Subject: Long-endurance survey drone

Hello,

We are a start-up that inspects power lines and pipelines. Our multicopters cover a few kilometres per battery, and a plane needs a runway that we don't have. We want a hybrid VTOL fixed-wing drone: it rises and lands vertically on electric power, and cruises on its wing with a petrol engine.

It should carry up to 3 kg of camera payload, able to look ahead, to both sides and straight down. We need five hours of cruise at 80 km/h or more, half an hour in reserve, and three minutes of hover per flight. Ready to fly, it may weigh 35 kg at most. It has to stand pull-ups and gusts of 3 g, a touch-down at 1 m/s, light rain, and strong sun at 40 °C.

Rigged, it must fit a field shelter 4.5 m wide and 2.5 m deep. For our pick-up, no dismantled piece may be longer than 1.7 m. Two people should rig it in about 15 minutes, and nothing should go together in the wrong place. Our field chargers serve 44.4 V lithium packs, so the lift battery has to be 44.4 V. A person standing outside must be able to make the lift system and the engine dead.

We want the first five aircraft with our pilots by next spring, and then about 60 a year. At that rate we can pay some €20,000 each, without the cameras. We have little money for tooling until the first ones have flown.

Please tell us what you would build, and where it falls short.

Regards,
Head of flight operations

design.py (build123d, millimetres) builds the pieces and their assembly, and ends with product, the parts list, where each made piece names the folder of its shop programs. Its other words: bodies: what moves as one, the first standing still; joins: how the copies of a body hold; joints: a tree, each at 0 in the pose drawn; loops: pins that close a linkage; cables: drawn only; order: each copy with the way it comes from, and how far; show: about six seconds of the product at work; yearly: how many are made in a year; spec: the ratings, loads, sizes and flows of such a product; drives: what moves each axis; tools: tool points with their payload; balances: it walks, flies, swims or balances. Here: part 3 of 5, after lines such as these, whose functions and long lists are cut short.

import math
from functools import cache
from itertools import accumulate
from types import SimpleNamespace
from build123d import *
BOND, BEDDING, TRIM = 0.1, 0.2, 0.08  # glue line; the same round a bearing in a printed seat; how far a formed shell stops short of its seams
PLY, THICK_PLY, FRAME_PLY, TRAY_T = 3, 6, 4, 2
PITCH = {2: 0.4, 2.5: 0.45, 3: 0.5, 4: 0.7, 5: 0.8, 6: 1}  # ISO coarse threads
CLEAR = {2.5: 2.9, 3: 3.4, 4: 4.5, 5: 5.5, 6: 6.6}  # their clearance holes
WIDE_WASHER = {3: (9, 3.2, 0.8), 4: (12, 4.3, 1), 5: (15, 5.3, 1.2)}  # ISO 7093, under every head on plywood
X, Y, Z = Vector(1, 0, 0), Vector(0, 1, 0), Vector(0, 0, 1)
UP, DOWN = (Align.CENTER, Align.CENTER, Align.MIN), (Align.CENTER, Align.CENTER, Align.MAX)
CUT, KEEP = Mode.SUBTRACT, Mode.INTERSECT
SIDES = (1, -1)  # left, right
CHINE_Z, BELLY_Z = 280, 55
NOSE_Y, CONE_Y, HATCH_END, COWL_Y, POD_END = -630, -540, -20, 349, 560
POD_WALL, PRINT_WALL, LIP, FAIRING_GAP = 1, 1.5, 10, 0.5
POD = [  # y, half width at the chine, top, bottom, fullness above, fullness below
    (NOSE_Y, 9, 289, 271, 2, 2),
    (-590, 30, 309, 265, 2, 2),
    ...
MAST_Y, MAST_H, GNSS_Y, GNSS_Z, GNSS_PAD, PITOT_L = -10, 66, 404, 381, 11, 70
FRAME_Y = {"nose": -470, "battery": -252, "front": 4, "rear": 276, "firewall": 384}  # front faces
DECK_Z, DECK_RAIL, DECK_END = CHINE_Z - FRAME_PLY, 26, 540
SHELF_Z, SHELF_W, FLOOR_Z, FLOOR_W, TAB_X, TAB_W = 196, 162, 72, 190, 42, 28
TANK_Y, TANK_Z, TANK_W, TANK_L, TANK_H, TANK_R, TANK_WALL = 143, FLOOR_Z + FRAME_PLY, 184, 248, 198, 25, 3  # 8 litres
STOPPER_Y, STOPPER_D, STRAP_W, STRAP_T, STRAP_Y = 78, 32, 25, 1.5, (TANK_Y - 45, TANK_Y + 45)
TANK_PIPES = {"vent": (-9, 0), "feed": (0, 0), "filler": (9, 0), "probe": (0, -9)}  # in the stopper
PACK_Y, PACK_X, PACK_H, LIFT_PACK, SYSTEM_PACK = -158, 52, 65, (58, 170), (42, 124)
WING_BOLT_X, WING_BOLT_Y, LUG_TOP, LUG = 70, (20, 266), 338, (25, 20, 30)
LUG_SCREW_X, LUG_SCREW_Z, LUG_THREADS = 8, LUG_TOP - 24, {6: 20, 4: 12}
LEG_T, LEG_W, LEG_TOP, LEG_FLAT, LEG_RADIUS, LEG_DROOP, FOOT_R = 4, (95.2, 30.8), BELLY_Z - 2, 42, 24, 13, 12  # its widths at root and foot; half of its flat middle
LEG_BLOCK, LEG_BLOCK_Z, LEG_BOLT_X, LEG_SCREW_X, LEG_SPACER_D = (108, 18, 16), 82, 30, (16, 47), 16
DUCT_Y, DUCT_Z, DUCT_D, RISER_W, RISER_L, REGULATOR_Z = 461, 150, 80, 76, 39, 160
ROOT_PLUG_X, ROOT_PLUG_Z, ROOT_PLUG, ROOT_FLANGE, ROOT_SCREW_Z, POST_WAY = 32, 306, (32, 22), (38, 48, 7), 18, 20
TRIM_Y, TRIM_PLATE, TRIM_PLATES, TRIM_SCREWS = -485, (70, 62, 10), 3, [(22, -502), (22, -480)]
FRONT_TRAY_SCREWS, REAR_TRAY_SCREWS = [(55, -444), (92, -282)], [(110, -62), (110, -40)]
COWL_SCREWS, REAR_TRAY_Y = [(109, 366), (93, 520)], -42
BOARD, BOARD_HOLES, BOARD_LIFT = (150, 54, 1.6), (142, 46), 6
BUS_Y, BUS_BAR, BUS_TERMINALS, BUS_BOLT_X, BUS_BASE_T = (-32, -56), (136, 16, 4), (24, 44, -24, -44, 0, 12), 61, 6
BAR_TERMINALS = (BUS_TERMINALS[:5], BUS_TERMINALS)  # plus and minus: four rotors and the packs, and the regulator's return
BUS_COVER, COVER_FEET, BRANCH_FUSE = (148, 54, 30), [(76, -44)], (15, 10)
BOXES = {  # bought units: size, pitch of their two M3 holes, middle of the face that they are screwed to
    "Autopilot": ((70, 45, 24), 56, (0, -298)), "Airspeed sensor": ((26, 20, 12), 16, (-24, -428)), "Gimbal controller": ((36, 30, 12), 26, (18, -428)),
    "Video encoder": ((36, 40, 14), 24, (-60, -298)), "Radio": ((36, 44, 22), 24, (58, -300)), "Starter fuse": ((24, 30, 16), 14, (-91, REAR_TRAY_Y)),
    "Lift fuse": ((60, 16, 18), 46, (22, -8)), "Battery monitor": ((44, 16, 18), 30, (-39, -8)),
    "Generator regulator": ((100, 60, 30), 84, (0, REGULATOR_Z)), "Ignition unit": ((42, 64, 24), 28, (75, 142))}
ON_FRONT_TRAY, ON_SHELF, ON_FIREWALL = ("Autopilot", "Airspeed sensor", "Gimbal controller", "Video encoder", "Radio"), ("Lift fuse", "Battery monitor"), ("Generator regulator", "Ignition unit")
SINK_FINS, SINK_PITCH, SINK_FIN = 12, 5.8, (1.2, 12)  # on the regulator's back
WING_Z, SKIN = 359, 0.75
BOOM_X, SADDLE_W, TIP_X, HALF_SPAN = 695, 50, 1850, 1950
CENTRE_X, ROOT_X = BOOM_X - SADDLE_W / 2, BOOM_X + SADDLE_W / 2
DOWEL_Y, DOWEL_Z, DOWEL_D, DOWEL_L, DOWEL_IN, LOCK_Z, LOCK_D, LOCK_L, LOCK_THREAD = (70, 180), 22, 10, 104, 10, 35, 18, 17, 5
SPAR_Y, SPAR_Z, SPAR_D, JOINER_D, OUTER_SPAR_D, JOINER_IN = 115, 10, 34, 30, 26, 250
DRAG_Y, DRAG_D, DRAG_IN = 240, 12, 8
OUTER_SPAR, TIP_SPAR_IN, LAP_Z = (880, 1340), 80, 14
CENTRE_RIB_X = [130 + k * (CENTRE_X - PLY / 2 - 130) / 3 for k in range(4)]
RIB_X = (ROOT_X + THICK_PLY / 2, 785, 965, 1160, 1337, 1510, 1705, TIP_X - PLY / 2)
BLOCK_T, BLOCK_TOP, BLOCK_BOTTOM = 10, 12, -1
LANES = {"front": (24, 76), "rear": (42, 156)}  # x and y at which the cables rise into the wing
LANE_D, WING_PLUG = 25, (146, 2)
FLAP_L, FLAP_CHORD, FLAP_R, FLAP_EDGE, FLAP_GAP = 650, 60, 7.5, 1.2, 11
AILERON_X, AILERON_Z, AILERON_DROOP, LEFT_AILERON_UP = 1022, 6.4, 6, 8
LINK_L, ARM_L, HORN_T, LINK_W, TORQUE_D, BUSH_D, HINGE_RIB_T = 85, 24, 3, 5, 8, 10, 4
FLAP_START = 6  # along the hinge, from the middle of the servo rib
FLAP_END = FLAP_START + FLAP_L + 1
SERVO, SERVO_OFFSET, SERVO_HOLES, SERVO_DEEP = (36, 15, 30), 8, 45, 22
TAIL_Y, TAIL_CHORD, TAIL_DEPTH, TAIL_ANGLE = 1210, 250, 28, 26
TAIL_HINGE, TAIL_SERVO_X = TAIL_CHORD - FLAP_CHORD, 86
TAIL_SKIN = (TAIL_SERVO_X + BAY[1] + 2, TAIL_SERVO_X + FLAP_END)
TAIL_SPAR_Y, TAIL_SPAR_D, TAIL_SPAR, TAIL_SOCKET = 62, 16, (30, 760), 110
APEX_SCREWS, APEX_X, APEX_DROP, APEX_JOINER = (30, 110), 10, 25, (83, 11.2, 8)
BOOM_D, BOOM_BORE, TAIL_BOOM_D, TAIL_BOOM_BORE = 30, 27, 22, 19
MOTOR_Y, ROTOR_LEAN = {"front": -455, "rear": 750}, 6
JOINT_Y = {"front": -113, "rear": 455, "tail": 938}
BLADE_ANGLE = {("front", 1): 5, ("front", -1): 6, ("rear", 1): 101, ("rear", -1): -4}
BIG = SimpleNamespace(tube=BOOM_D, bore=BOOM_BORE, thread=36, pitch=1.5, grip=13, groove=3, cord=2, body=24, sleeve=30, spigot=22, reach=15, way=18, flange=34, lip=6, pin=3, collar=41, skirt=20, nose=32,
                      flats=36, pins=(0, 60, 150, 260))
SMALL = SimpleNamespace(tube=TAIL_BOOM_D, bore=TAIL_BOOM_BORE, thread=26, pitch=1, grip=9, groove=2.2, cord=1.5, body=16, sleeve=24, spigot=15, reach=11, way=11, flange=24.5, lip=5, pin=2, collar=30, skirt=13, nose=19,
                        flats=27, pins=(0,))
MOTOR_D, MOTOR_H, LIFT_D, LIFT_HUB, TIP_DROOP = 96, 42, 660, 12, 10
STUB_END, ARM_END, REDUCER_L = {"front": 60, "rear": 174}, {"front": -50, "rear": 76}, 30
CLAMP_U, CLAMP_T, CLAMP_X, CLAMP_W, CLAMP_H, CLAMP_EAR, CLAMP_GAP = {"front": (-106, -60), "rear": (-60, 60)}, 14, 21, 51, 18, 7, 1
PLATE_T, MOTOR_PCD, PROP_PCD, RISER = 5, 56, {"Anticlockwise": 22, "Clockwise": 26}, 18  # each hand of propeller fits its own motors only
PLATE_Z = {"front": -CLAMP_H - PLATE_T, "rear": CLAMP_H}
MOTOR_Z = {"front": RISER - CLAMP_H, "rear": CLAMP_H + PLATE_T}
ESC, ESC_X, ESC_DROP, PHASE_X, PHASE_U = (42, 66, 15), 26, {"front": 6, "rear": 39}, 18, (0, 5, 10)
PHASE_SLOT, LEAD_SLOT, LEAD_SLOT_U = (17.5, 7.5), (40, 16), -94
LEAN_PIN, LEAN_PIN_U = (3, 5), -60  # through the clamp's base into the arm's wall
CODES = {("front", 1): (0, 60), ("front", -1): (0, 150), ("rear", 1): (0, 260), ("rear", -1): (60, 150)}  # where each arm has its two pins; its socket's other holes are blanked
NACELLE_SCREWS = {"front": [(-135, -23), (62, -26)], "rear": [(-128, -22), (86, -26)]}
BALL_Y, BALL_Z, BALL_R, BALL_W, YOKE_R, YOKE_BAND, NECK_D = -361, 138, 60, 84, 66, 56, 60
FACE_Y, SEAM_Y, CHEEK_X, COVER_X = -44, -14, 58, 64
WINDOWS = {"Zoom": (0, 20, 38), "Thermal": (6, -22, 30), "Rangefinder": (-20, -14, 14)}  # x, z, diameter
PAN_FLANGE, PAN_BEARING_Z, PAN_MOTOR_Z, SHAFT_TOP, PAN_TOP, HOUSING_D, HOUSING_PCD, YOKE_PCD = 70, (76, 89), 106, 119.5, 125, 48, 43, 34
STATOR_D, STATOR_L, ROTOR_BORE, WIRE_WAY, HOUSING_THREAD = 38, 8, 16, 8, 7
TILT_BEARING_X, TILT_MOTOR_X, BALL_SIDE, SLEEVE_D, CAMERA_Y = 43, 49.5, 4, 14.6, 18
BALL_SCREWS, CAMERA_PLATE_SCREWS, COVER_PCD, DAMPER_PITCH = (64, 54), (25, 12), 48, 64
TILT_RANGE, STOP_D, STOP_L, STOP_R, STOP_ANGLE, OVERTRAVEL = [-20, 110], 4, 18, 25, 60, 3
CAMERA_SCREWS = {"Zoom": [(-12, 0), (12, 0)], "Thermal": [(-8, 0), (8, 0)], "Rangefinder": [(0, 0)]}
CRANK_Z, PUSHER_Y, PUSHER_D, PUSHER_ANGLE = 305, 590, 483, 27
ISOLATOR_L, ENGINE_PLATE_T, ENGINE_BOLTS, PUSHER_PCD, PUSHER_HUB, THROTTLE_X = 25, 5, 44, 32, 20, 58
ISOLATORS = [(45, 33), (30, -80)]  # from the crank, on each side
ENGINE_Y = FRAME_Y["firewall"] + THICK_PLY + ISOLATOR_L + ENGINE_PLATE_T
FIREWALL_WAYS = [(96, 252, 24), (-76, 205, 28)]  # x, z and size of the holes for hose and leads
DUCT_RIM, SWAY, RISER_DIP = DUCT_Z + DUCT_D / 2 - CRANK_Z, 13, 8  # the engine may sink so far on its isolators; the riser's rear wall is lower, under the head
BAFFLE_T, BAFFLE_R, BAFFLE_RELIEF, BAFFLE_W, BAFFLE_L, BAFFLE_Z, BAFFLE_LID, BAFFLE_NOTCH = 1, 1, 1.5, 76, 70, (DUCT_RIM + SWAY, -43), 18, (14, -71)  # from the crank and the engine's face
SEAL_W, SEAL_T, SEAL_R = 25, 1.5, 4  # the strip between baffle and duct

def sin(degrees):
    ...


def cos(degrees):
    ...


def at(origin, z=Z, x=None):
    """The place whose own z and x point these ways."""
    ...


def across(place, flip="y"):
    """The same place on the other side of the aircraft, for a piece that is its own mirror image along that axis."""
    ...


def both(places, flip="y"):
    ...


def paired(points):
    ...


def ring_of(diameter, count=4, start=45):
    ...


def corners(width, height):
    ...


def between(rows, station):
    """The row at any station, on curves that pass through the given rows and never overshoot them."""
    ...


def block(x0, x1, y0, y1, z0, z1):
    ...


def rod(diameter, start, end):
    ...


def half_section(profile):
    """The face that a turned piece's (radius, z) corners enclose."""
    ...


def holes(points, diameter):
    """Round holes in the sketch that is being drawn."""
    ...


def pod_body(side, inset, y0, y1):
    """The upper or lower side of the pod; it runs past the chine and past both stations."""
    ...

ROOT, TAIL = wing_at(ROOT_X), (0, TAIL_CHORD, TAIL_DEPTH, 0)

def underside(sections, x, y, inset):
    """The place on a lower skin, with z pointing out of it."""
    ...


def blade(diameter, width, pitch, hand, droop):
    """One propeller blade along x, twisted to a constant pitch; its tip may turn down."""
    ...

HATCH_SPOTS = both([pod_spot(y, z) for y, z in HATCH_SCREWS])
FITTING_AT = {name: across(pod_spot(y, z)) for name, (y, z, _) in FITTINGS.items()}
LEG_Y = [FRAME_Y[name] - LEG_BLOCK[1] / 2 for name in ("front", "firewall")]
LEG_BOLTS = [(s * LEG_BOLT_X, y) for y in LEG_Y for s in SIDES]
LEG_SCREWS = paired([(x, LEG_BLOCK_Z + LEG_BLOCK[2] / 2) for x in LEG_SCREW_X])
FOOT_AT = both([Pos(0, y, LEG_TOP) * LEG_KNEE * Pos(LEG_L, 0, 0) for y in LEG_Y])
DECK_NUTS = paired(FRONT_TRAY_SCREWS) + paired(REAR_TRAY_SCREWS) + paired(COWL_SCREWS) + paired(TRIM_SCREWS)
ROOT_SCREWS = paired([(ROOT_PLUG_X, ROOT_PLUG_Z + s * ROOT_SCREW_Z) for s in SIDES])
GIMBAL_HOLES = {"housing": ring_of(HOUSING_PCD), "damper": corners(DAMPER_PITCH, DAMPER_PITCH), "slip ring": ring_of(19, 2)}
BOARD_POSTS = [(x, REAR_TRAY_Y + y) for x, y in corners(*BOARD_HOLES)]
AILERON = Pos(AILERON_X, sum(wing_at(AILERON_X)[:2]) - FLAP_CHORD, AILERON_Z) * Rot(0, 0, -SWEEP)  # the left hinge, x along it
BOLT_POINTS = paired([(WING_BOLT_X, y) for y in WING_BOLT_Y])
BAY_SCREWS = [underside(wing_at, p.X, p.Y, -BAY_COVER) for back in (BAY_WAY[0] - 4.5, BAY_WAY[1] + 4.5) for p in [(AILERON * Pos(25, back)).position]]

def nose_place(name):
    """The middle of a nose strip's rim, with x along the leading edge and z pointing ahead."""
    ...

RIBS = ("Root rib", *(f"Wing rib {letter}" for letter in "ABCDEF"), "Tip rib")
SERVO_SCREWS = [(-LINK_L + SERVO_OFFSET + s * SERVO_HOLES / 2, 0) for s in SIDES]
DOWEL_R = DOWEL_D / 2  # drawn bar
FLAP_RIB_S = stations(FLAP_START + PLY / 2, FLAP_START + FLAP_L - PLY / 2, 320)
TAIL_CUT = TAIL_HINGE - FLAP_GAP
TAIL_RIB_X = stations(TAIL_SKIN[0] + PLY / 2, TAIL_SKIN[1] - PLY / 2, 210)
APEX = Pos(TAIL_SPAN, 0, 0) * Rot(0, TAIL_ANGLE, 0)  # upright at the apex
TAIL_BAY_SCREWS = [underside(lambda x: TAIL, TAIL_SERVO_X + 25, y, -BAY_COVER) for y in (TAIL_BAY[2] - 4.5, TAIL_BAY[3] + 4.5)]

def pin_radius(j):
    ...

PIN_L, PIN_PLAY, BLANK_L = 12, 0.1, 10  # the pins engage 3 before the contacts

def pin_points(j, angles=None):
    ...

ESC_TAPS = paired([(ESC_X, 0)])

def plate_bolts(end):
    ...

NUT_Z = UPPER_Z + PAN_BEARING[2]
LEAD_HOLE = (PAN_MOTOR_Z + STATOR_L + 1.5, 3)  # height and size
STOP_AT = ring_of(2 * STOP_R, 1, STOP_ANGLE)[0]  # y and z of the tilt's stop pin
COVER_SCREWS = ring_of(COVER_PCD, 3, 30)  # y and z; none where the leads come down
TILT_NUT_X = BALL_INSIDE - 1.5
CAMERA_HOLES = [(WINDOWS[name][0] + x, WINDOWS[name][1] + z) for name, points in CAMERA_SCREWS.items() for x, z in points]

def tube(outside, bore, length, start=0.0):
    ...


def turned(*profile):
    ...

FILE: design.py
def grooved_pin(diameter, length, held):
    """The ridges on the end that is held are drawn as a swell."""
    r = diameter / 2
    return turned((0, 0), (r - 0.3, 0), (r, 0.5), (r, length - held), (r + 0.04, length - held + 0.5), (r + 0.04, length), (0, length))


def grommet(hole, panel, squeeze=0.15):
    bore, seat, rim, half = hole / 2 - 2, hole / 2 + squeeze, hole / 2 + min(hole / 16, 1.5), panel / 2 + 0.05
    side = [(seat, half), (rim, half), (rim, half + 1.5), (bore, half + 1.5)]
    return turned(*side, *((r, -z) for r, z in side[::-1]))


def housing_grommet():
    """Lines the hole for the pan motor's lead."""
    seat, wall = LEAD_HOLE[1] / 2 + 0.1, (HOUSING_D - STATOR_D) / 2
    return turned((1.05, 0.3 - wall), (seat, 0.3 - wall), (seat, 0), (seat + 1, 0), (seat + 1, 1), (1.05, 1))


def phase_grommet():
    """Lines the slot for a lift motor's three leads."""
    with BuildPart() as liner:
        with BuildSketch():
            SlotOverall(*(size + 0.2 for size in PHASE_SLOT), rotation=90)
            SlotOverall(*(size - 2 for size in PHASE_SLOT), rotation=90, mode=CUT)
        extrude(amount=PLATE_T)
    return liner.part


def bobbin(diameter, high, size):
    """A rubber mount with a tapped plate at each end."""
    r, deep = diameter / 2, 0.4 * high
    return turned((size / 2, 0), (r, 0), (r, 2), (0.8 * r, high / 2), (r, high - 2), (r, high), (size / 2, high), (size / 2, high - deep), (0, high - deep), (0, deep), (size / 2, deep))


def panel_fitting(size, inside, outside):
    r = size / 2
    return turned((0, -inside), (r, -inside), (r, 0), (r + 3, 0), (r + 3, 2), (0.7 * r, 2), (0.7 * r, outside), (0, outside))


@cache
def foot():
    with BuildPart() as piece:
        Sphere(FOOT_R, arc_size2=0, align=(Align.CENTER, Align.CENTER, Align.MAX))
        Cylinder(2, 7, align=DOWN, mode=CUT)
    return piece.part


@cache
def strap(width, height, radius):
    with BuildPart() as loop:
        with BuildSketch(Plane.XZ):
            for grow, mode in ((STRAP_T, Mode.ADD), (0, CUT)):
                with BuildSketch(mode=mode):
                    RectangleRounded(width + 2 * grow, height + 2 * grow, radius + grow)
                    RectangleRounded(width + 2 * grow, height / 2 + grow, 0.1 + grow, align=(Align.CENTER, Align.MAX))
        extrude(amount=STRAP_W / 2, both=True)
    return loop.part


def arm_tube(end):
    """Along z from the coupling, x up; its hole takes the pin that sets the rotor's lean."""
    length = TUBES[f"{end.title()} arm"][2]
    motor = length - ARM_END[end]
    with BuildPart() as arm:
        add(tube(BOOM_D, BOOM_BORE, length))
        add(rod(LEAN_PIN[0] + 0.05, (0, 0, motor + LEAN_PIN_U), (toward_plate(end) * BOOM_D, 0, motor + LEAN_PIN_U)), mode=CUT)
        if end == "rear":
            with BuildSketch(Plane.YZ):
                with Locations((0, motor + LEAD_SLOT_U)):
                    SlotOverall(*LEAD_SLOT, rotation=90)
            extrude(amount=-BOOM_D, mode=CUT)  # the controller's leads leave here
    return arm.part


def slot_trim():
    """Keeps those leads off the carbon's edge."""
    with BuildPart() as trim:
        add(tube(BOOM_D + 1.6, BOOM_BORE - 1.6, 2 * LEAD_SLOT[0], -LEAD_SLOT[0]))
        with BuildSketch(Plane.YZ):
            SlotOverall(*(size + 0.2 for size in LEAD_SLOT), rotation=90)
            SlotOverall(*(size - 1.6 for size in LEAD_SLOT), rotation=90, mode=CUT)
        extrude(amount=-BOOM_D, mode=KEEP)
    return trim.part


def heat_shield():
    """Lines the hull beside the silencer, and the deck's rail above it."""
    start, end = ENGINE_Y + 5, ENGINE_Y + 118
    with BuildPart() as mat:
        add(pod_body(-1, POD_WALL + BOND / 4, start, end))
        add(block(-200, -84, start, end, CRANK_Z - 110, DECK_Z), mode=KEEP)
        with BuildPart(mode=CUT):
            add(pod_body(-1, POD_WALL + 1, start, end))
            add(block(-200, 0, start - 5, COWL_SCREWS[1][1] - 8, DECK_Z - 1, CHINE_Z), mode=CUT)
    return mat.part


def baffle_seal():
    """Bonded inside the baffle with neutral-curing silicone adhesive; it stands on the duct's rim, and folds as the engine sinks"""
    with BuildPart() as strip:
        with BuildSketch(Plane.XY.offset(DUCT_RIM)):
            for grow, mode in ((0, Mode.ADD), (SEAL_T, CUT)):
                with Locations((0, BAFFLE_T + grow)):
                    RectangleRounded(BAFFLE_W - 2 * (BAFFLE_T + grow), 2 * RISER_L, SEAL_R - grow, align=(Align.CENTER, Align.MIN), mode=mode)
            with Locations((0, BAFFLE_T)):
                Rectangle(BAFFLE_W, RISER_L, align=(Align.CENTER, Align.MIN), mode=KEEP)
        extrude(amount=SEAL_W)
    return strip.part


# ================================================================ Bought units inside
@cache
def unit_box(name):
    (length, width, high), pitch, _ = BOXES[name]
    with BuildPart() as box:
        with BuildSketch():
            RectangleRounded(length, width, 3)
        extrude(amount=high)
        chamfer(box.edges().group_by(Axis.Z)[-1], 1)
        with Locations((0, 0, high)):
            if name == "Generator regulator":  # its sockets are in its ends
                with GridLocations(SINK_PITCH, 0, SINK_FINS, 1):
                    Box(SINK_FIN[0], width - 2, SINK_FIN[1], align=UP)
            else:
                Box(length / 2, 7, 4, align=DOWN, mode=CUT)  # keyed socket
        with Locations((pitch / 2, 0), (-pitch / 2, 0)):
            Cylinder(1.5, 7, align=UP, mode=CUT)
    return box.part


@cache
def cell_pack(width, length):
    with BuildPart() as cells:
        Box(width, length, PACK_H, align=UP)
        fillet(cells.edges().filter_by(Axis.Y), 3)
    return cells.part


@cache
def cable_lug():
    with BuildPart() as lug:
        with BuildSketch():
            SlotCenterToCenter(8, 9, rotation=90)
            holes([(0, -4)], 4.3)
        extrude(amount=1)
        with Locations((0, 4)):
            Cylinder(3.2, 12, align=UP)
    return lug.part


@cache
def connector(way, length, male):
    """One half of a keyed round plug; the faces meet at z = 0."""
    with BuildPart() as half:
        Cylinder(way / 2 - 0.04, length, align=UP if male else DOWN)
        with Locations((way / 4.2, 0), (-way / 8, way / 4.8), (-way / 8, -way / 4.8)):
            Cylinder(way / 9 + 0.05 * (not male), 5 + (not male), align=DOWN, mode=Mode.ADD if male else CUT)
    return half.part

def branch_fuse():
    """Stands between bar and lug: a stud below, a thread above, and the element between them."""
    r, high = BRANCH_FUSE[0] / 2, BRANCH_FUSE[1]
    return turned((0, -BUS_BAR[2]), (2, -BUS_BAR[2]), (2, 0), (r, 0), (r, high), (2, high), (2, high - 7), (0, high - 7))


def root_receptacle():
    """From the frame's rear face along z; its tail stands through the frame."""
    with BuildPart() as half:
        with BuildSketch():
            RectangleRounded(*ROOT_FLANGE[:2], 4)
            holes([(0, s * ROOT_SCREW_Z) for s in SIDES], 3)
        extrude(amount=ROOT_FLANGE[2])
        with BuildSketch():
            RectangleRounded(*ROOT_PLUG, 3)
        extrude(amount=-THICK_PLY)
        with BuildSketch(Plane.XY.offset(ROOT_FLANGE[2])):
            RectangleRounded(ROOT_PLUG[0] - 3, ROOT_PLUG[1] - 3, 2)
        extrude(amount=-10, mode=CUT)
    return half.part


def root_plug():
    with BuildPart() as half:
        with BuildSketch(Plane.XY.offset(ROOT_FLANGE[2])):
            RectangleRounded(ROOT_PLUG[0] + 2, ROOT_PLUG[1] + 2, 3)
        extrude(amount=20)
        with BuildSketch(Plane.XY.offset(ROOT_FLANGE[2])):
            RectangleRounded(ROOT_PLUG[0] - 2.96, ROOT_PLUG[1] - 2.96, 2)
        extrude(amount=-9.5)
    return half.part


def tank_stopper():
    """The feed pipe draws through a felt filter at the tank's floor; vent and filler end under the roof. Drawn as its screw swells it: 16 per cent into the wall, and a bead below."""
    r, floor = STOPPER_D / 2, 8 - TANK_H
    with BuildPart() as stopper:
        revolve(half_section([(0, 3), (r + 4, 3), (r + 4, 0), (r + 0.8, 0), (r + 0.8, -TANK_WALL), (r + 1.5, -TANK_WALL - 2), (r, -10), (0, -10)]), Axis.Z)
        for name, (x, y) in TANK_PIPES.items():
            add(rod(4, (x, y, {"feed": floor, "probe": floor + 24}.get(name, -10)), (x, y, 12)))
        with Locations((*TANK_PIPES["feed"], floor)):
            Cylinder(8, 20, align=UP)
        add([rod(3, (x, y, floor), (x, y, 12)) for name, (x, y) in TANK_PIPES.items() if name != "probe"], mode=CUT)
    return stopper.part


def gnss_antenna():
    with BuildPart() as antenna:
        revolve(half_section([(0, 0), (32, 0), (32, 10), (27, 18), (12, 22), (10, 30), (0, 31)]), Axis.Z)
        with Locations((16, 0), (-16, 0)):
            Cylinder(1.5, 7, align=UP, mode=CUT)
    return antenna.part


@cache
def controller():
    """The lift motor's controller hangs by two ears; its fins face the vents."""
    width, length, high = ESC
    with BuildPart() as esc:
        Box(width, length, high, align=DOWN)
        with BuildSketch():
            SlotCenterToCenter(2 * ESC_X, 10)
            holes(ESC_TAPS, CLEAR[4])
        extrude(amount=-2)
        with Locations((0, 0, -high)), GridLocations(5, 0, 7, 1):
            Box(3, length, 4, align=UP, mode=CUT)
    return esc.part


SLOTS, POLES, CORE = 24, 28, (12, 30)  # the lift motor's stator teeth, magnets and stack


@cache
def lift_stator():
    with BuildPart() as stator:
        revolve(half_section([(10.5, 0), (35, 0), (35, 4), (13.5, 4), (13.5, 19), (28, 19), (28, CORE[0]), (31, CORE[0]), (31, CORE[1]), (28, CORE[1]), (28, 23), (13.5, 23), (13.5, 34),
                              (10.5, 34), (10.5, 29), (9.3, 29), (9.3, 5), (10.5, 5)]), Axis.Z)
        with BuildSketch(Plane.XY.offset(CORE[0])):
            with PolarLocations(35.6, SLOTS):
                Rectangle(10, 3.6)
            with PolarLocations(41, SLOTS):
                Rectangle(1.6, 8.6)
        extrude(amount=CORE[1] - CORE[0])
        with Locations(*ring_of(MOTOR_PCD)):
            Cylinder(4.5, 8, align=UP)
            Cylinder(2, 8, align=UP, mode=CUT)
    return stator.part


@cache
def lift_winding():
    with BuildPart() as coils:
        with Locations((0, 0, sum(CORE) / 2)), PolarLocations(35.7, SLOTS):
            Box(8.4, 7.4, CORE[1] - CORE[0] + 5)
            Box(8.4, 3.6, CORE[1] - CORE[0], mode=CUT)
        add(rod(72, (CORE[0] - 3.5) * Z, (CORE[0] - 2) * Z) - rod(67, 0 * Z, CORE[0] * Z))
    return coils.part


@cache
def lift_bell(circle):
    r = MOTOR_D / 2
    with BuildPart() as bell:
        revolve(half_section([(0, 0.5), (6, 0.5), (6, 34.5), (17, 34.5), (17, 36.5), (r - 2.5, 34), (r - 2.5, 6), (r, 6), (r, 35), (r - 3, 37.5), (17, 40), (17, MOTOR_H), (5, MOTOR_H), (5, MOTOR_H + 14), (0, MOTOR_H + 14)]), Axis.Z)
        with Locations((0, 0, sum(CORE) / 2)), PolarLocations(r - 3.7, POLES):
            Box(3.4, 7.6, CORE[1] - CORE[0])
        with Locations((0, 0, 33)), PolarLocations(31, 6):
            Cylinder(11, 10, align=UP, mode=CUT)
        with Locations(*((x, y, MOTOR_H) for x, y in ring_of(circle))):
            Cylinder(1.5, 6.5, align=DOWN, mode=CUT)
    return bell.part


@cache
def propeller(diameter, width, pitch, hand, hub, high, circle, size, droop=0):
    with BuildPart() as screw:
        Cylinder(hub / 2, high, align=UP)
        with Locations((0, 0, high / 2)), PolarLocations(0, 2):
            add(blade(diameter, width, pitch, hand, droop))
        Cylinder(5.05, high, align=UP, mode=CUT)
        with Locations(*ring_of(circle)):
            Cylinder(size / 2 + 0.1, high, align=UP, mode=CUT)
    return screw.part


CYLINDER_Y, HUB_Y = 54, PUSHER_Y - ENGINE_Y


def engine():
    """About the crank, from the mounting face: crankcase, finned cylinder, carburettor, silencer and the generator's stator."""
    with BuildPart() as motor:
        add(block(-28, 28, 0, 14, -28, 28))
        with BuildSketch():
            Polygon((0, 10), (31, 10), (31, 84), (19, 106), (19, 124), (34, 124), (34, 138), (0, 138), align=None)
        revolve(axis=Axis.Y)
        with Locations((0, CYLINDER_Y, 0)):
            Cylinder(24, 110, align=DOWN)
            Cylinder(8, 134, align=DOWN)
        with BuildSketch(*(Plane.XY.offset(-46 - 6 * k) for k in range(11))):
            with Locations((0, CYLINDER_Y)):
                RectangleRounded(70, 68, 14)
        extrude(amount=-2)
        add([block(28, THROTTLE_X + 14, 20, 50, -15, 15), rod(26, (THROTTLE_X, 35, 0), (THROTTLE_X + 28, 35, 0))])
        add([rod(42, (-57, 16, -58), (-57, 108, -58)), rod(22, (0, CYLINDER_Y, -58), (-57, CYLINDER_Y, -58)), rod(16, (-57, 96, -58), (-52, 150, -78))])
        add([rod(20.1, 60 * Y, 140 * Y), rod(5.1, (THROTTLE_X, 20, 0), (THROTTLE_X, 46, 0)), rod(18, (THROTTLE_X + 8, 35, 0), (THROTTLE_X + 28, 35, 0))], mode=CUT)
        add([rod(5, (x, 0, z), (x, 12, z)) for x, z in corners(ENGINE_BOLTS, ENGINE_BOLTS)], mode=CUT)
    return motor.part


def crankshaft():
    """Along z, from the engine's mounting face, with the generator's rotor and the propeller's hub."""
    with BuildPart() as crank:
        revolve(half_section([(0, 60.1), (10, 60.1), (10, 139), (35, 139), (35, 122), (40, 122), (40, 141), (24, 148), (24, HUB_Y), (5, HUB_Y), (5, HUB_Y + 24), (0, HUB_Y + 24)]), Axis.Z)
        with Locations(*((x, y, HUB_Y) for x, y in ring_of(PUSHER_PCD))):
            Cylinder(2.5, 14, align=DOWN, mode=CUT)
    return crank.part


ARM_Z, ARM_T = FLAP_START - HINGE_RIB_T / 2 + LINK_W, 3.5  # above the servo's lugs


@cache
def servo():
    """About its output, from the lugs' underside; the case runs along x."""
    length, width, high = SERVO
    with BuildPart() as case:
        with Locations((SERVO_OFFSET, 0, -SERVO_DEEP)):
            Box(length, width, high, align=UP)
        with BuildSketch():
            with Locations((SERVO_OFFSET, 0)):
                RectangleRounded(SERVO_HOLES + 7, width - 1, 2)
            holes([(SERVO_OFFSET + s * SERVO_HOLES / 2, 0) for s in SIDES], 3.2)
        extrude(amount=2.5)
        Cylinder(3.05, high, align=UP, mode=CUT)
    return case.part


@cache
def lever(shaft, start, end):
    with BuildPart() as arm:
        with BuildSketch(Plane.XY.offset(ARM_Z)):
            Circle(5.5)
            with Locations((ARM_L / 2, 0)):
                SlotCenterToCenter(ARM_L, 7)
            holes([(ARM_L, 0)], 3)
        extrude(amount=ARM_T)
        add(rod(shaft, start * Z, end * Z))
    return arm.part


def link_ball():
    return turned((1.55, 0), (3.2, 0), (3.2, 0.7), (2.5, 0.7), (2.5, LINK_W - 0.7), (3.2, LINK_W - 0.7), (3.2, LINK_W), (1.55, LINK_W))


@cache
def link_eye():
    with BuildPart() as eye:
        Cylinder(4, LINK_W - 1.5)
        add([block(0, 7, -2.2, 2.2, -1.5, 1.5), rod(4.7, 6 * X, 17 * X)])
        add([rod(5.08, -LINK_W * Z, LINK_W * Z), rod(3, 8 * X, 17 * X)], mode=CUT)
    return eye.part


@cache
def gimbal_stator():
    with BuildPart() as stator:
        add(rod(STATOR_D - 0.04, 0 * Z, STATOR_L * Z))
        Cylinder(11.3, STATOR_L, align=UP, mode=CUT)
        with PolarLocations(13.4, 12):
            Box(5.6, 1.4, STATOR_L, align=UP, mode=CUT)
    return stator.part


def slip_ring():
    with BuildPart() as capsule:
        Cylinder(12.5, 2, align=UP)
        Cylinder(6.2, 18, align=UP)
        Cylinder(WIRE_WAY / 2 + 0.05, 12, align=UP, mode=CUT)
        with Locations(*GIMBAL_HOLES["slip ring"]):
            Cylinder(1.15, 2, align=UP, mode=CUT)
    return capsule.part


def camera(name, side, deep):
    """From its back along z, to the lens behind its window."""
    with BuildPart() as core:
        Box(side, side, deep, align=UP)
        Cylinder(WINDOWS[name][2] / 2 - 2, CAMERA_Y - FACE_Y - 5, align=UP)
        with Locations(*CAMERA_SCREWS[name]):
            Cylinder(1.25, 6, align=UP, mode=CUT)
    return core.part


# ================================================================ Where every copy stands
WING, GIMBAL = Pos(0, 0, WING_Z), Pos(0, BALL_Y, BALL_Z)
ENGINE = Pos(0, ENGINE_Y, CRANK_Z)
RIGHT_TAIL = Pos(-BOOM_X, TAIL_Y, WING_Z) * Rot(0, -TAIL_ANGLE, 0)
TAIL_TOP = RIGHT_TAIL * APEX
ENDS = ("front", "rear")
ROTORS = [(end, s) for end in ENDS for s in SIDES]
ARM = {(end, s): Pos(s * BOOM_X, MOTOR_Y[end], WING_Z) * Rot(0, -s * ROTOR_LEAN, 0) * Rot(0, 0, 180 * (end == "front")) for end, s in ROTORS}
MOTOR = {key: ARM[key] * Pos(0, 0, MOTOR_Z[key[0]]) for key in ROTORS}
HUB = {key: MOTOR[key] * Rot(0, 0, BLADE_ANGLE[key]) for key in ROTORS}
COUPLING = {(end, s): at((s * BOOM_X, y, WING_Z), Y if y > 0 else -Y, Z) for end, y in JOINT_Y.items() for s in SIDES}
CRANK = ENGINE * at((0, 0, 0), Y, Vector(-cos(PUSHER_ANGLE), 0, sin(PUSHER_ANGLE)))
TUBES = {  # roll-wrapped carbon: outside, bore, length
    "Centre spar": (SPAR_D, JOINER_D + 0.15, 2 * ROOT_X), "Drag tube": (DRAG_D, DRAG_D - 2, 2 * (CENTRE_X + DRAG_IN)),
    "Wing joiner": (JOINER_D, OUTER_SPAR_D + BOND, 2 * JOINER_IN), "Outer spar": (OUTER_SPAR_D, OUTER_SPAR_D - 3, OUTER_SPAR[1] - OUTER_SPAR[0]),
    "Torque tube": (TORQUE_D, TORQUE_D - 2, FLAP_END + 1.5 * HINGE_RIB_T), "Tail spar": (TAIL_SPAR_D, TAIL_SPAR_D - 2, TAIL_SPAR[1] - TAIL_SPAR[0]),
    "Front stub": (BOOM_D, BOOM_BORE, STUB_END["front"] - JOINT_Y["front"] - BIG.body), "Rear stub": (BOOM_D, BOOM_BORE, JOINT_Y["rear"] - STUB_END["rear"] - BIG.body),
    **{f"{end.title()} arm": (BOOM_D, BOOM_BORE, abs(MOTOR_Y[end] - JOINT_Y[end]) + ARM_END[end] - BIG.lip) for end in ENDS},
    "Tail stub": (TAIL_BOOM_D, TAIL_BOOM_BORE, JOINT_Y["tail"] - SMALL.body - MOTOR_Y["rear"] - ARM_END["rear"] + REDUCER_L),
    "Tail boom": (TAIL_BOOM_D, TAIL_BOOM_BORE, TAIL_Y + TAIL_SOCKET - JOINT_Y["tail"] - SMALL.lip)}
CONTROLS = {  # the hinge as drawn, whether this one is its mirror image, how far the trailing edge stands up, the range
    "left aileron": (WING * AILERON, False, LEFT_AILERON_UP - AILERON_DROOP, [-20 - LEFT_AILERON_UP, 20 - LEFT_AILERON_UP]),
    "right aileron": (WING * AILERON, True, -AILERON_DROOP, [-20, 20]),
    "left ruddervator": (RIGHT_TAIL * Pos(TAIL_SERVO_X, TAIL_HINGE, 0), True, 0, [-25, 25]),
    "right ruddervator": (RIGHT_TAIL * Pos(TAIL_SERVO_X, TAIL_HINGE, 0), False, 0, [-25, 25]),
    "throttle": (ENGINE * at((THROTTLE_X, -HINGE_RIB_T / 2, 0), X, Y), False, 180, [-37.5, 37.5])}
FLAPS = list(CONTROLS)[:4]


def on_hinge(name, place, flip="y"):
    hinge, mirror_image = CONTROLS[name][:2]
    return across(hinge * place, flip) if mirror_image else hinge * place


def swung(name, along, back=0.0, out=0.0):
    """A point on the surface (back = 0) or the servo's arm (back = -LINK_L), so far out along its lever."""
    return Vector(along, back + out * sin(CONTROLS[name][2]), -out * cos(CONTROLS[name][2]))


def on_flap(name, place):
    return on_hinge(name, Rot(CONTROLS[name][2], 0, 0) * place, "x")


def in_wings(places, flip="y"):
    return both([WING * p for p in places], flip)


def in_tails(places, flip="y"):
    return [across(RIGHT_TAIL * p, flip) for p in places] + [RIGHT_TAIL * p for p in places]


def in_arms(places, ends=ENDS):
    """places gives, for the front or rear arm, the places in it."""
    return [ARM[end, s] * p for end, s in ROTORS if end in ends for p in places(end)]


def in_couplings(ends, place=Pos()):
    return [COUPLING[end, s] * place for end in ends for s in SIDES]


def toward_plate(end):
    return 1 if end == "rear" else -1


LUGS_S, BALL_S = HINGE_RIB_T / 2, FLAP_START  # along the hinge
SHELF_TOP, TRAY_TOP = SHELF_Z + FRAME_PLY, CHINE_Z + TRAY_T
BAR_TOP = SHELF_TOP + BUS_BASE_T + BUS_BAR[2]
FIREWALL_Y, FRONT_FRAME_Y, FIREWALL_GROMMETS = FRAME_Y["firewall"], FRAME_Y["front"], ("Hose grommet", "Lead grommet")
BOX_AT = {**{name: Pos(*BOXES[name][2], TRAY_TOP) for name in (*ON_FRONT_TRAY, "Starter fuse")},
          **{name: Pos(*BOXES[name][2], SHELF_TOP) for name in ON_SHELF},
          **{name: at((x, FIREWALL_Y + THICK_PLY, z), Y, X) for name in ON_FIREWALL for x, z in [BOXES[name][2]]}}
BRANCHES = [(x, BUS_Y[0]) for x in BUS_TERMINALS[:4]]  # the plus bar's terminals for the rotors, each on its own fuse
TERMINALS = {(x, y): BAR_TOP + BRANCH_FUSE[1] * ((x, y) in BRANCHES) for y, row in zip(BUS_Y, BAR_TERMINALS) for x in row}  # the height of each lug
ANTICLOCKWISE = [("front", 1), ("rear", -1)]  # seen from above; so the blades' drag and the inward lean yaw the craft the same way, 0.097 N m for each newton
HAND = {key: "Anticlockwise" if key in ANTICLOCKWISE else "Clockwise" for key in ROTORS}


def box_screws(names, thick):
    return [BOX_AT[name] * at((s * BOXES[name][1] / 2, 0, -thick), -Z) for name in names for s in SIDES]


ON_PLYWOOD = {  # screws with wide washers: their thread, and where they seat
    "Leg": (5, [at((x, y + THICK_PLY, z), Y) for y in (FRONT_FRAME_Y, FIREWALL_Y) for x, z in LEG_SCREWS]),
    "Receptacle": (3, [at((x, FRONT_FRAME_Y, z), -Y) for x, z in ROOT_SCREWS]),
    "Bus cover": (3, [at((x, y, SHELF_Z), -Z) for x, y in paired(COVER_FEET)]),
    "Lug": (4, [Pos(x, y, LUG_SCREW_Z) * Rot(0, 0, 180 * (y > SPAR_Y)) * at((s * LUG_SCREW_X, -LUG[1] / 2 - THICK_PLY, 0), -Y) for x, y in BOLT_POINTS for s in SIDES]),
    "Bus": (4, [at((x, y, SHELF_Z), -Z) for x, y in paired([(BUS_BOLT_X, y) for y in BUS_Y])]),
    "Fuse": (3, box_screws(ON_SHELF, FRAME_PLY)),
    "Unit": (3, box_screws(ON_FIREWALL, THICK_PLY)),
    "Firewall": (5, [at((x, FIREWALL_Y, CRANK_Z + z), -Y) for x, z in paired(ISOLATORS)])}
PLACES = {
    **{f"{name} washer": seats for name, (_, seats) in ON_PLYWOOD.items()},
    **{f"{name} screw": [seat * Pos(0, 0, WIDE_WASHER[size][2]) for seat in seats] for name, (size, seats) in ON_PLYWOOD.items()},
    # Pod
    **{name: [Pos()] for name in ("Hull", "Hatch", "Nose cone", "Wing fairing", "Cowl", "Nose frame", "Battery frame", "Front frame", "Rear frame", "Firewall")},
    "Hatch rail": both([Pos(0, 0, CHINE_Z + BOND + PLY / 2)], "z"),
    "Hatch insert": [spot * Pos(0, 0, -POD_WALL - 0.4) for spot in HATCH_SPOTS],
    "Hatch screw": HATCH_SPOTS,
    "Pitot collar": [at((0, NOSE_Y, CHINE_Z), -Y)],
    "Pitot tube": [at((0, NOSE_Y, CHINE_Z), -Y)],
    "Mast antenna": [Pos(0, MAST_Y, between(POD, MAST_Y)[2] + 1)],
    "Satellite antenna": [Pos(0, GNSS_Y, GNSS_Z)],
    "Antenna screw": [at((s * 16, GNSS_Y, GNSS_Z - GNSS_PAD), -Z) for s in SIDES],
    "Cowl screw": [Pos(x, y, CHINE_Z + 4) for x, y in paired(COWL_SCREWS)],
    "Cooling duct": [Pos()],
    "Cooling scoop": [Pos()],
    **{name: [place] for name, place in FITTING_AT.items()},
    **{f"{name} nut": [place * at((0, 0, -POD_WALL), -Z)] for name, place in FITTING_AT.items()},
    "Heat shield": [Pos()],
    **{name: [at((x, FIREWALL_Y + THICK_PLY / 2, z), Y)] for name, (x, z, _) in zip(FIREWALL_GROMMETS, FIREWALL_WAYS)},
    "Trim plate": [Pos(0, 0, CHINE_Z + k * TRIM_PLATE[2]) for k in range(TRIM_PLATES)],
    "Trim screw": [Pos(x, y, CHINE_Z + TRIM_PLATES * TRIM_PLATE[2]) for x, y in paired(TRIM_SCREWS)],
    "Deck": [Pos(0, 0, DECK_Z)],
    "Deck nut": [Pos(x, y, DECK_Z) for x, y in DECK_NUTS],
    "Battery shelf": [Pos(0, 0, SHELF_Z)],
    "Tank floor": [Pos(0, 0, FLOOR_Z)],
    "Leg block": [Pos(0, y, LEG_BLOCK_Z) for y in LEG_Y],
    "Leg spacer": [Pos(x, y, LEG_TOP) for x, y in LEG_BOLTS],
    "Leg": [Pos(0, y, LEG_TOP) for y in LEG_Y],
    "Leg bolt": [at((x, y, LEG_TOP - LEG_T), -Z) for x, y in LEG_BOLTS],
    "Foot": FOOT_AT,
    "Foot screw": [place * Pos(0, 0, LEG_T) for place in FOOT_AT],
    "Wing lug": [Pos(x, y, LUG_TOP) * Rot(0, 0, 180 * (y > SPAR_Y)) for x, y in BOLT_POINTS],
    "Wing spacer": [Pos(x, y, LUG_TOP) for x, y in BOLT_POINTS],
    "Wing bolt": [WING * Pos(x, y, BLOCK_TOP) for x, y in BOLT_POINTS],
    "Fuel tank": [Pos(0, TANK_Y, TANK_Z + TANK_H / 2)],
    "Tank stopper": [Pos(0, TANK_Y + STOPPER_Y, TANK_Z + TANK_H)],
    "Tank strap": [Pos(0, y, (FLOOR_Z + TANK_Z + TANK_H) / 2) for y in STRAP_Y],
    # Electrics
    "Lift pack": [Pos(s * PACK_X, PACK_Y, SHELF_TOP) for s in SIDES],
    "System pack": [Pos(0, PACK_Y, SHELF_TOP)],
    "Pack strap": [Pos(0, PACK_Y + s * 32, (SHELF_Z + SHELF_TOP + PACK_H) / 2) for s in SIDES],
    "System strap": [Pos(0, PACK_Y, (SHELF_Z + SHELF_TOP + PACK_H) / 2)],
    "Bus base": [Pos(0, 0, SHELF_TOP)],
    "Bus bar": [Pos(0, y, SHELF_TOP + BUS_BASE_T) for y in BUS_Y],
    "Branch fuse": [Pos(x, y, BAR_TOP) for x, y in BRANCHES],
    "Cable lug": [Pos(x, y + 4, z) for (x, y), z in TERMINALS.items()],
    "Terminal screw": [Pos(x, y, z + 1) for (x, y), z in TERMINALS.items()],
    "Bus cover": [Pos(0, 0, SHELF_TOP)],
    **{f"Root {half}": [at((s * ROOT_PLUG_X, FRONT_FRAME_Y + THICK_PLY, ROOT_PLUG_Z), Y, X) for s in SIDES] for half in ("receptacle", "plug")},
    "Frame grommet": [at((0, FRONT_FRAME_Y + THICK_PLY / 2, ROOT_PLUG_Z), Y)],
    **{name: [place] for name, place in BOX_AT.items()},
    "Avionics screw": box_screws((*ON_FRONT_TRAY, "Starter fuse"), TRAY_T),
    "Front tray": [Pos(0, 0, CHINE_Z)],
    "Rear tray": [Pos(0, 0, CHINE_Z)],
    "Tray screw": [Pos(x, y, TRAY_TOP) for x, y in paired(FRONT_TRAY_SCREWS) + paired(REAR_TRAY_SCREWS)],
    "Board post": [Pos(x, y, CHINE_Z) for x, y in BOARD_POSTS],
    "Power board": [Pos(0, REAR_TRAY_Y, TRAY_TOP + BOARD_LIFT)],
    "Board screw": [Pos(x, y, TRAY_TOP + BOARD_LIFT + BOARD[2]) for x, y in BOARD_POSTS],
    # Engine
    "Engine plate": [ENGINE * at((0, 0, 0), -Y, X)],
    "Isolator": [ENGINE * at((x, -ENGINE_PLATE_T, z), -Y) for x, z in paired(ISOLATORS)],
    "Baffle": [ENGINE],
    "Baffle seal": [ENGINE],
    "Isolator screw": [ENGINE * at((x, BAFFLE_T * (z < 0), z), Y) for x, z in paired(ISOLATORS)],
    "Engine": [ENGINE],
    "Engine screw": [ENGINE * at((x, -ENGINE_PLATE_T, z), -Y) for x, z in corners(ENGINE_BOLTS, ENGINE_BOLTS)],
    "Crankshaft": [CRANK],
    "Throttle lever": [on_hinge("throttle", at((LUGS_S, 0, 0), X, swung("throttle", 0, 0, 1)))],
    "Pusher propeller": [CRANK * Pos(0, 0, HUB_Y + PUSHER_HUB) * Rot(180, 0, 0)],
    "Pusher washer": [CRANK * Pos(0, 0, HUB_Y + PUSHER_HUB)],
    "Pusher screw": [CRANK * Pos(x, y, HUB_Y + PUSHER_HUB + 4) for x, y in ring_of(PUSHER_PCD)],
    # Centre wing
    **{name: [WING] for name in ("Centre upper skin", "Centre lower skin")},
    **{f"Centre {name} liner": [WING, WING * Pos(-CENTRE_RIB_X[0] - CENTRE_RIB_X[-1], 0, 0)] for name in ("upper", "lower")},
    "Centre nose strip": in_wings([nose_place("Centre")], "x"),
    "Centre spar": [WING * at((-ROOT_X, SPAR_Y, SPAR_Z), X)],
    "Drag tube": [WING * at((-CENTRE_X - DRAG_IN, DRAG_Y, SPAR_Z), X)],
    "Wing block": in_wings([Pos(WING_BOLT_X, 0, 0)], "x"),
    "Centre rib": in_wings([Pos(x, 0, 0) for x in CENTRE_RIB_X], "x"),
    "Wing grommet": in_wings([underside(lambda x: ROOT, x, y, SKIN / 2) for x, y in LANES.values()]),
    "Left saddle": [WING * Pos(BOOM_X, 0, 0)],
    "Right saddle": [WING * Pos(-BOOM_X, 0, 0)],
    "Dowel bush": in_wings([at((ROOT_X, y, DOWEL_Z), -X) for y in DOWEL_Y]),
    "Plug sleeve": in_wings([at((ROOT_X, *WING_PLUG), -X)]),
    "Lock screw": in_wings([Pos(BOOM_X, y, LOCK_Z - 2) for y in DOWEL_Y]),
    # Outer wings
    **{f"{side} {name}": [WING] for side in ("Left", "Right") for name in ("upper skin", "lower skin", "upper liner", "lower liner", "servo cover", "servo frame")},
    **{f"{side} nose strip": [place] for side, place in zip(("Left", "Right"), in_wings([nose_place("Left")], "x"))},
    "Bay screw": in_wings(BAY_SCREWS) + in_tails(TAIL_BAY_SCREWS),
    **{name: in_wings([Pos(x, 0, 0)], "x") for name, x in zip(RIBS, RIB_X)},
    "Wing joiner": in_wings([at((ROOT_X - JOINER_IN, SPAR_Y, SPAR_Z), X)]),
    "Outer spar": in_wings([at((OUTER_SPAR[0], SPAR_Y, SPAR_Z), X)]),
    "Tip spar": in_wings([Pos(0, SPAR_Y, 0)]),
    "Rear spar": in_wings([AILERON * Pos(0, -FLAP_GAP - 1 - PLY / 2, 0)]),
    "Servo rib": in_wings([AILERON], "x"),
    "Hinge rib": in_wings([AILERON * Pos(FLAP_END + HINGE_RIB_T / 2, 0, 0)], "x"),
    "Wing dowel": in_wings([at((BOOM_X, y, DOWEL_Z), X, Z) for y in DOWEL_Y]),
    "Left wing tip": [WING * Pos(TIP_X, 0, 0)],
    "Right wing tip": [WING * Pos(-TIP_X, 0, 0)],
    # Control surfaces and linkages
    "Flap shell": [on_flap(name, Pos(FLAP_START + FLAP_L / 2, 0, 0) * Rot(0, turn, 0)) for name in FLAPS for turn in (180, 0)],
    "Flap rib": [on_flap(name, Pos(s, 0, 0)) for name in FLAPS for s in FLAP_RIB_S],
    "Flap nose strip": [on_flap(name, at(((a + b) / 2, 0, 0), -Y, X)) for name in FLAPS for a, b in zip(FLAP_RIB_S, FLAP_RIB_S[1:])],
    "Horn": [on_flap(name, Pos(FLAP_START - HORN_T / 2, 0, 0)) for name in FLAPS],
    "Torque tube": [on_hinge(name, at((-LUGS_S, 0, 0), X)) for name in FLAPS],
    "Hinge bush": [on_hinge(name, at((s, 0, 0), way)) for name in FLAPS for s, way in ((LUGS_S, X), (FLAP_END, -X))],
    "Servo": [on_hinge(name, at((LUGS_S, -LINK_L, 0), X, Y)) for name in CONTROLS],
    "Servo arm": [on_hinge(name, at((LUGS_S, -LINK_L, 0), X, swung(name, 0, 0, 1))) for name in CONTROLS],
    "Servo screw": [on_hinge(name, at((LUGS_S + 2.5, y, 0), X)) for name in (*FLAPS[:2], "throttle") for y, _ in SERVO_SCREWS],
    "Tail servo screw": [on_hinge(name, at((LUGS_S + 2.5, y, 0), X)) for name in FLAPS[2:] for y, _ in SERVO_SCREWS],
    "Link ball": [on_hinge(name, at(swung(name, BALL_S, back, ARM_L), X)) for name in CONTROLS for back in (-LINK_L, 0)],
    "Link eye": [on_hinge(name, at(swung(name, BALL_S + LINK_W / 2, back, ARM_L), X, way)) for name in CONTROLS for back, way in ((-LINK_L, Y), (0, -Y))],
    "Pushrod": [on_hinge(name, at(swung(name, BALL_S + LINK_W / 2, -10, ARM_L), Y)) for name in CONTROLS],
    "Link screw": [on_hinge(name, at(swung(name, BALL_S + LINK_W, back, ARM_L), X) if name in FLAPS and not back else at(swung(name, BALL_S, back, ARM_L), -X))
                   for name in CONTROLS for back in (-LINK_L, 0)],
    # Tail
    **{name: in_tails([Pos(sum(TAIL_SKIN) / 2, 0, 0) * Rot(0, turn, 0) for turn in (180, 0)], "x") for name in ("Tail skin", "Tail liner")},
    "Tail nose strip": in_tails([nose_place("Tail")], "x"),
    "Tail rib": in_tails([Pos(x, 0, 0) for x in TAIL_RIB_X], "x"),
    "Tail rear spar": in_tails([Pos(sum(TAIL_SKIN) / 2, TAIL_CUT - 1 - PLY / 2, 0)], "x"),
    "Tail spar": in_tails([at((TAIL_SPAR[0], TAIL_SPAR_Y, 0), X)]),
    **{f"{side} {name}": [place] for name in ("tail root", "tail cover", "apex block") for side, place in zip(("Left", "Right"), in_tails([Pos()], "x"))},
    "Apex insert": [TAIL_TOP * at((x, y, -APEX_DROP), -Z) for x, y in paired([(APEX_X, y) for y in APEX_SCREWS])],
    "Apex joiner": [TAIL_TOP * Pos(0, TAIL_SPAR_Y, 0)],
    "Apex plate": [TAIL_TOP * Pos(0, 0, -APEX_DROP - PLY)],
    "Apex screw": [TAIL_TOP * at((x, y, -APEX_DROP - PLY), -Z) for x, y in paired([(APEX_X, y) for y in APEX_SCREWS])],
    # Booms
    **{f"Boom {name}": in_couplings(ENDS) for name in ("socket", "plug", "collar")},
    **{f"Tail {name}": in_couplings(["tail"]) for name in ("socket", "plug", "collar")},
    **{f"{word} ring": in_couplings(ends, Pos(0, 0, -j.grip - j.groove / 2)) for word, ends, j in (("Boom", ENDS, BIG), ("Tail", ["tail"], SMALL))},
    "Boom pin": [COUPLING[key] * Pos(x, y, BIG.lip - 2 - PIN_L) for key in ROTORS for x, y in pin_points(BIG, CODES[key])],
    "Blanking pin": [COUPLING[key] * Pos(x, y, -BLANK_L) for key in ROTORS for x, y in pin_points(BIG, [a for a in BIG.pins if a not in CODES[key]])],
    "Tail pin": in_couplings(["tail"], Pos(pin_radius(SMALL), 0, SMALL.lip - 2 - PIN_L)),
    **{f"Power {half}": in_couplings(ENDS, Pos(0, 0, -BIG.reach)) for half in ("plug", "receptacle")},
    **{f"Signal {half}": in_couplings(["tail"], Pos(0, 0, -SMALL.reach)) + in_wings([at((ROOT_X, *WING_PLUG), X, Z)]) for half in ("plug", "receptacle")},
    **{f"{end.title()} stub": in_couplings([end], at((0, 0, -BIG.body), -Z)) for end in ENDS},
    **{f"{end.title()} arm": in_arms(lambda e: [at((0, ARM_END[e] - TUBES[f"{e.title()} arm"][2], 0), Y, Z)], [end]) for end in ENDS},
    "Slot trim": in_arms(lambda e: [at((0, LEAD_SLOT_U, 0), Y, Z)], ["rear"]),
    "Tail reducer": in_arms(lambda e: [at((0, ARM_END[e], 0), Y)], ["rear"]),
    "Tail stub": in_couplings(["tail"], at((0, 0, -SMALL.body), -Z)),
    "Tail boom": in_couplings(["tail"], Pos(0, 0, SMALL.lip)),
    # Lift units
    "Clamp base": in_arms(lambda e: [at((0, u, 0), -toward_plate(e) * Y, X) for u in CLAMP_U[e]]),
    "Clamp cap": in_arms(lambda e: [at((0, u, 0), toward_plate(e) * Y, X) for u in CLAMP_U[e]]),
    "Lean pin": in_arms(lambda e: [at((0, LEAN_PIN_U, toward_plate(e) * CLAMP_H), -toward_plate(e) * Z)]),
    "Clamp screw": in_arms(lambda e: [at((s * CLAMP_X, u, -toward_plate(e) * CLAMP_EAR), -toward_plate(e) * Z) for u in CLAMP_U[e] for s in SIDES]),
    **{f"{end.title()} motor plate": in_arms(lambda e: [Pos(0, 0, PLATE_Z[e])], [end]) for end in ENDS},

    "Plate screw": in_arms(lambda e: [at((x, u, toward_plate(e) * (CLAMP_H + PLATE_T)), toward_plate(e) * Z) for x, u in plate_bolts(e)]),
    "Phase grommet": in_arms(lambda e: [Pos(PHASE_X, PHASE_U[1], PLATE_Z[e])]),
    "Motor riser": in_arms(lambda e: [Pos(x, y, PLATE_Z[e] + PLATE_T) for x, y in ring_of(MOTOR_PCD)], ["front"]),
    **{f"{end.title()} motor screw": in_arms(lambda e: [at((x, y, PLATE_Z[e]), -Z) for x, y in ring_of(MOTOR_PCD)], [end]) for end in ENDS},
    "Lift stator": list(MOTOR.values()),
    "Lift winding": list(MOTOR.values()),
    "Lift bearing": [place * Pos(0, 0, z) for place in MOTOR.values() for z in (0, 29)],
    **{f"{way} lift bell": [HUB[key] for key in ROTORS if HAND[key] == way] for way in PROP_PCD},
    "Anticlockwise propeller": [HUB[key] * Pos(0, 0, MOTOR_H) for key in ANTICLOCKWISE],
    "Clockwise propeller": [HUB[key] * Pos(0, 0, MOTOR_H) for key in ROTORS if key not in ANTICLOCKWISE],
    "Rotor washer": [HUB[key] * Pos(0, 0, MOTOR_H + LIFT_HUB) * Rot(0, 0, 45 * (HAND[key] == "Clockwise")) for key in ROTORS],
    "Rotor screw": [HUB[key] * Pos(x, y, MOTOR_H + LIFT_HUB + 3) for key in ROTORS for x, y in ring_of(PROP_PCD[HAND[key]])],
    "Lift controller": in_arms(lambda e: [Pos(0, 0, PLATE_Z[e] - ESC_DROP[e])]),
    **{f"{end.title()} controller spacer": in_arms(lambda e: [Pos(s * ESC_X, 0, PLATE_Z[e] - ESC_DROP[e]) for s in SIDES], [end]) for end in ENDS},
    **{f"{end.title()} controller screw": in_arms(lambda e: [at((s * ESC_X, 0, PLATE_Z[e] - ESC_DROP[e] - 2), -Z) for s in SIDES], [end]) for end in ENDS},
    **{f"{end.title()} nacelle {part}": in_arms(lambda e: [Pos()], [end]) for end in ENDS for part in ("half", "lid")},
    "Nacelle screw": in_arms(lambda e: [at((2.5, u, z), X) for u, z in NACELLE_SCREWS[e]]),
    # Gimbal
    **{name: [GIMBAL] for name in ("Pan housing", "Pan shaft", "Yoke", "Ball body", "Ball face")},
    **{f"Pan bearing {ring} ring": [GIMBAL * Pos(0, 0, z) for z in PAN_BEARING_Z] for ring in ("inner", "outer")},
    **{f"Tilt bearing {ring} ring": [GIMBAL * at(s * TILT_BEARING_X * X, s * X) for s in SIDES] for ring in ("inner", "outer")},
    "Pan nut": [GIMBAL * Pos(0, 0, NUT_Z)],
    "Gimbal stator": [GIMBAL * Pos(0, 0, PAN_MOTOR_Z), GIMBAL * at(TILT_MOTOR_X * X, X)],
    "Gimbal rotor": [GIMBAL * Pos(0, 0, PAN_MOTOR_Z + 0.5), GIMBAL * at(TILT_MOTOR_X * X, X)],
    **{f"Encoder {part}": [GIMBAL * Pos(0, 0, SHAFT_TOP - 2.5), GIMBAL * at(-TILT_MOTOR_X * X, -X)] for part in ("reader", "ring")},
    **{name: [GIMBAL * Pos(0, 0, PAN_TOP)] for name in ("Pan cap", "Gimbal plate")},
    "Housing grommet": [GIMBAL * at((0, -HOUSING_D / 2, LEAD_HOLE[0]), -Y)],
    "Housing screw": [GIMBAL * Pos(x, y, PAN_TOP + TRAY_T) for x, y in GIMBAL_HOLES["housing"]],
    "Gimbal damper": [GIMBAL * Pos(x, y, PAN_TOP + TRAY_T) for x, y in GIMBAL_HOLES["damper"]],
    "Damper screw": [GIMBAL * at((x, y, z), way) for z, way in ((TRAY_TOP - BALL_Z, Z), (PAN_TOP, -Z)) for x, y in GIMBAL_HOLES["damper"]],
    **{name: [GIMBAL * Pos(0, 0, PAN_TOP + TRAY_T)] for name in ("Slip ring", "Slip ring rotor")},
    "Slip ring screw": [GIMBAL * Pos(x, y, PAN_TOP + TRAY_T + 2) for x, y in GIMBAL_HOLES["slip ring"]],
    "Yoke screw": [GIMBAL * at((x, y, PAN_FLANGE - 4), -Z) for x, y in ring_of(YOKE_PCD)],
    **{name: [GIMBAL * at((0, 0, 0), s * X) for s in SIDES] for name in ("Tilt shaft", "Tilt sleeve")},
    "Tilt nut": [GIMBAL * at(s * TILT_NUT_X * X, -s * X) for s in SIDES],
    "Stop pin": [GIMBAL * at((CHEEK_X - STOP_L, *STOP_AT), X)],
    "Yoke cover": [GIMBAL * at((0, 0, 0), s * X, s * Y) for s in SIDES],
    "Cover screw": [GIMBAL * at((s * (CHEEK_X + 1.2), y, z), s * X) for s in SIDES for y, z in COVER_SCREWS],
    "Ball screw": [GIMBAL * at((x, SEAM_Y + 2.5, z), Y) for x, z in corners(*BALL_SCREWS)],
    "Camera plate": [GIMBAL * at((0, CAMERA_Y + TRAY_T, 0), -Y, X)],
    "Camera plate screw": [GIMBAL * at((x, CAMERA_Y, z), -Y) for x, z in paired([CAMERA_PLATE_SCREWS])],
    **{f"{name} core": [GIMBAL * at((x, CAMERA_Y, z), -Y, X)] for name, (x, z, _) in WINDOWS.items()},
    "Camera screw": [GIMBAL * at((x, CAMERA_Y + TRAY_T, z), Y) for x, z in CAMERA_HOLES],
    **{f"{name} window": [GIMBAL * at((x, FACE_Y, z), Y)] for name, (x, z, _) in WINDOWS.items()},
}


# ================================================================ The product
GREY, BLACK, WHITE, DARK, RED = "#cfc8c5 paint", "#1b1b1d paint", "#f1eeee paint", "#1b1b1d anodised", "#b8202a anodised"
ALUMINIUM, HARD_ALUMINIUM, CARBON = "aluminium 6061-T6", "aluminium 7075-T6", "#202022 plastic"


def made(material, finish, *names, **more):
    return {name: {"folder": name.lower().replace(" ", "_"), "material": material, "finish": finish, **more} for name in names}


def standard(size, *names, **more):
    return {name: {"bought": size, **more} for name in names}


def unit(name, finish, material, grams, **more):
    return {"bought": name, "finish": finish, "material": material, "grams": grams, **more}


def thread(size, start, end, male=False, pitch=None):
    return {"male": male, "d": size, "pitch": pitch or PITCH[size], "from": list(start), "to": list(end)}


def threads(size, points, z0, z1):
    return [thread(size, (x, y, z0), (x, y, z1)) for x, y in points]


def box_unit(name, sold_as, grams):
    return {name: unit(sold_as, "#26282c plastic", ALUMINIUM, grams, threads=threads(3, paired([(BOXES[name][1] / 2, 0)]), 0, 7))}


LIFT_MOTOR = "outrunner motor 96 x 42, 24 slots 28 poles, 150 rpm/V, 44.4 V 3500 W, on two 6801 bearings, with a magnetic parking sensor in its base, and propeller bolts on a {} mm circle, or {} for clockwise".format(*PROP_PCD.values())
PETROL_ENGINE = "two-stroke petrol engine 60 cc 3.8 kW with carburettor, silencer and 500 W starter-generator"
SERVO_UNIT = "sealed metal-gear servo 36 x 15, 300:1, 7.4 V, 2 N m, 2.7 A stalled, with its arm"
GIMBAL_MOTOR = "frameless torque motor 38 x 8, 12 V 10 W"
PIECES = {
    **made("ASA", GREY, "Hull", "Hatch", "Centre upper skin", "Centre lower skin", "Left upper skin", "Left lower skin", "Right upper skin", "Right lower skin", "Tail skin", "Flap shell"),
    **made("ASA", "#cfc8c5 plastic", "Centre nose strip", "Left nose strip", "Right nose strip", "Tail nose strip", "Flap nose strip"),
    **made("PA12", "white plastic", "Bus cover"),
    **made("PA12", GREY, "Nose cone", "Wing fairing", "Cowl", "Left wing tip", "Right wing tip", "Left servo cover", "Right servo cover",
           "Left servo frame", "Right servo frame", "Left tail cover", "Right tail cover",
           "Left tail root", "Right tail root", "Left apex block", "Right apex block"),
    **made("PA12", BLACK, "Left saddle", "Right saddle", "Front nacelle half", "Front nacelle lid", "Rear nacelle half", "Rear nacelle lid"),
    **made("PA12", WHITE, "Yoke", "Yoke cover", "Ball body", "Ball face"),
    **made("plywood", "plywood", "Nose frame", "Battery frame", "Front frame", "Rear frame", "Firewall", "Deck", "Battery shelf", "Tank floor", "Hatch rail",
           "Centre rib", *RIBS, "Rear spar", "Flap rib", "Tail rib", "Tail rear spar"),
    **made(ALUMINIUM, "aluminium", "Front tray", "Rear tray", "Gimbal plate", "Camera plate", "Wing block", "Wing lug", "Wing spacer", "Servo rib", "Hinge rib", "Horn",
           "Tip spar", "Apex plate", "Engine plate", "Pusher washer", "Pan housing", "Pan cap", "Tilt sleeve", "Leg block"),
    **made("aluminium 5052-H32", "aluminium", "Baffle", "Cooling duct"),
    **made(HARD_ALUMINIUM, DARK, "Leg"),
    **made(ALUMINIUM, DARK, "Leg spacer", "Clamp base", "Clamp cap", "Front motor plate", "Rear motor plate", "Motor riser", "Front controller spacer", "Rear controller spacer",
           "Rotor washer", "Boom plug", "Tail plug", "Tail reducer"),
    **made(ALUMINIUM, RED, "Pitot collar"),
    **{name: piece for word, j in (("Boom", BIG), ("Tail", SMALL)) for name, piece in {
        **made(ALUMINIUM, DARK, f"{word} socket", threads=[thread(j.thread, (0, 0, 0), (0, 0, -j.grip), True, j.pitch)]),
        **made(ALUMINIUM, RED, f"{word} collar", threads=[thread(j.thread, (0, 0, 1 - j.grip), (0, 0, 0), False, j.pitch)])}.items()},
    **made(HARD_ALUMINIUM, "aluminium", "Wing dowel", threads=[thread(LOCK_THREAD, DOWEL_R * X, -DOWEL_R * X)]),
    **made(HARD_ALUMINIUM, "aluminium", "Apex joiner"),
    **made("mild steel S235", "zinc steel", "Trim plate"),
    **made(HARD_ALUMINIUM, RED, "Lock screw", threads=[thread(LOCK_THREAD, (0, 0, -4.5), (0, 0, 2 - LOCK_L), True)]),
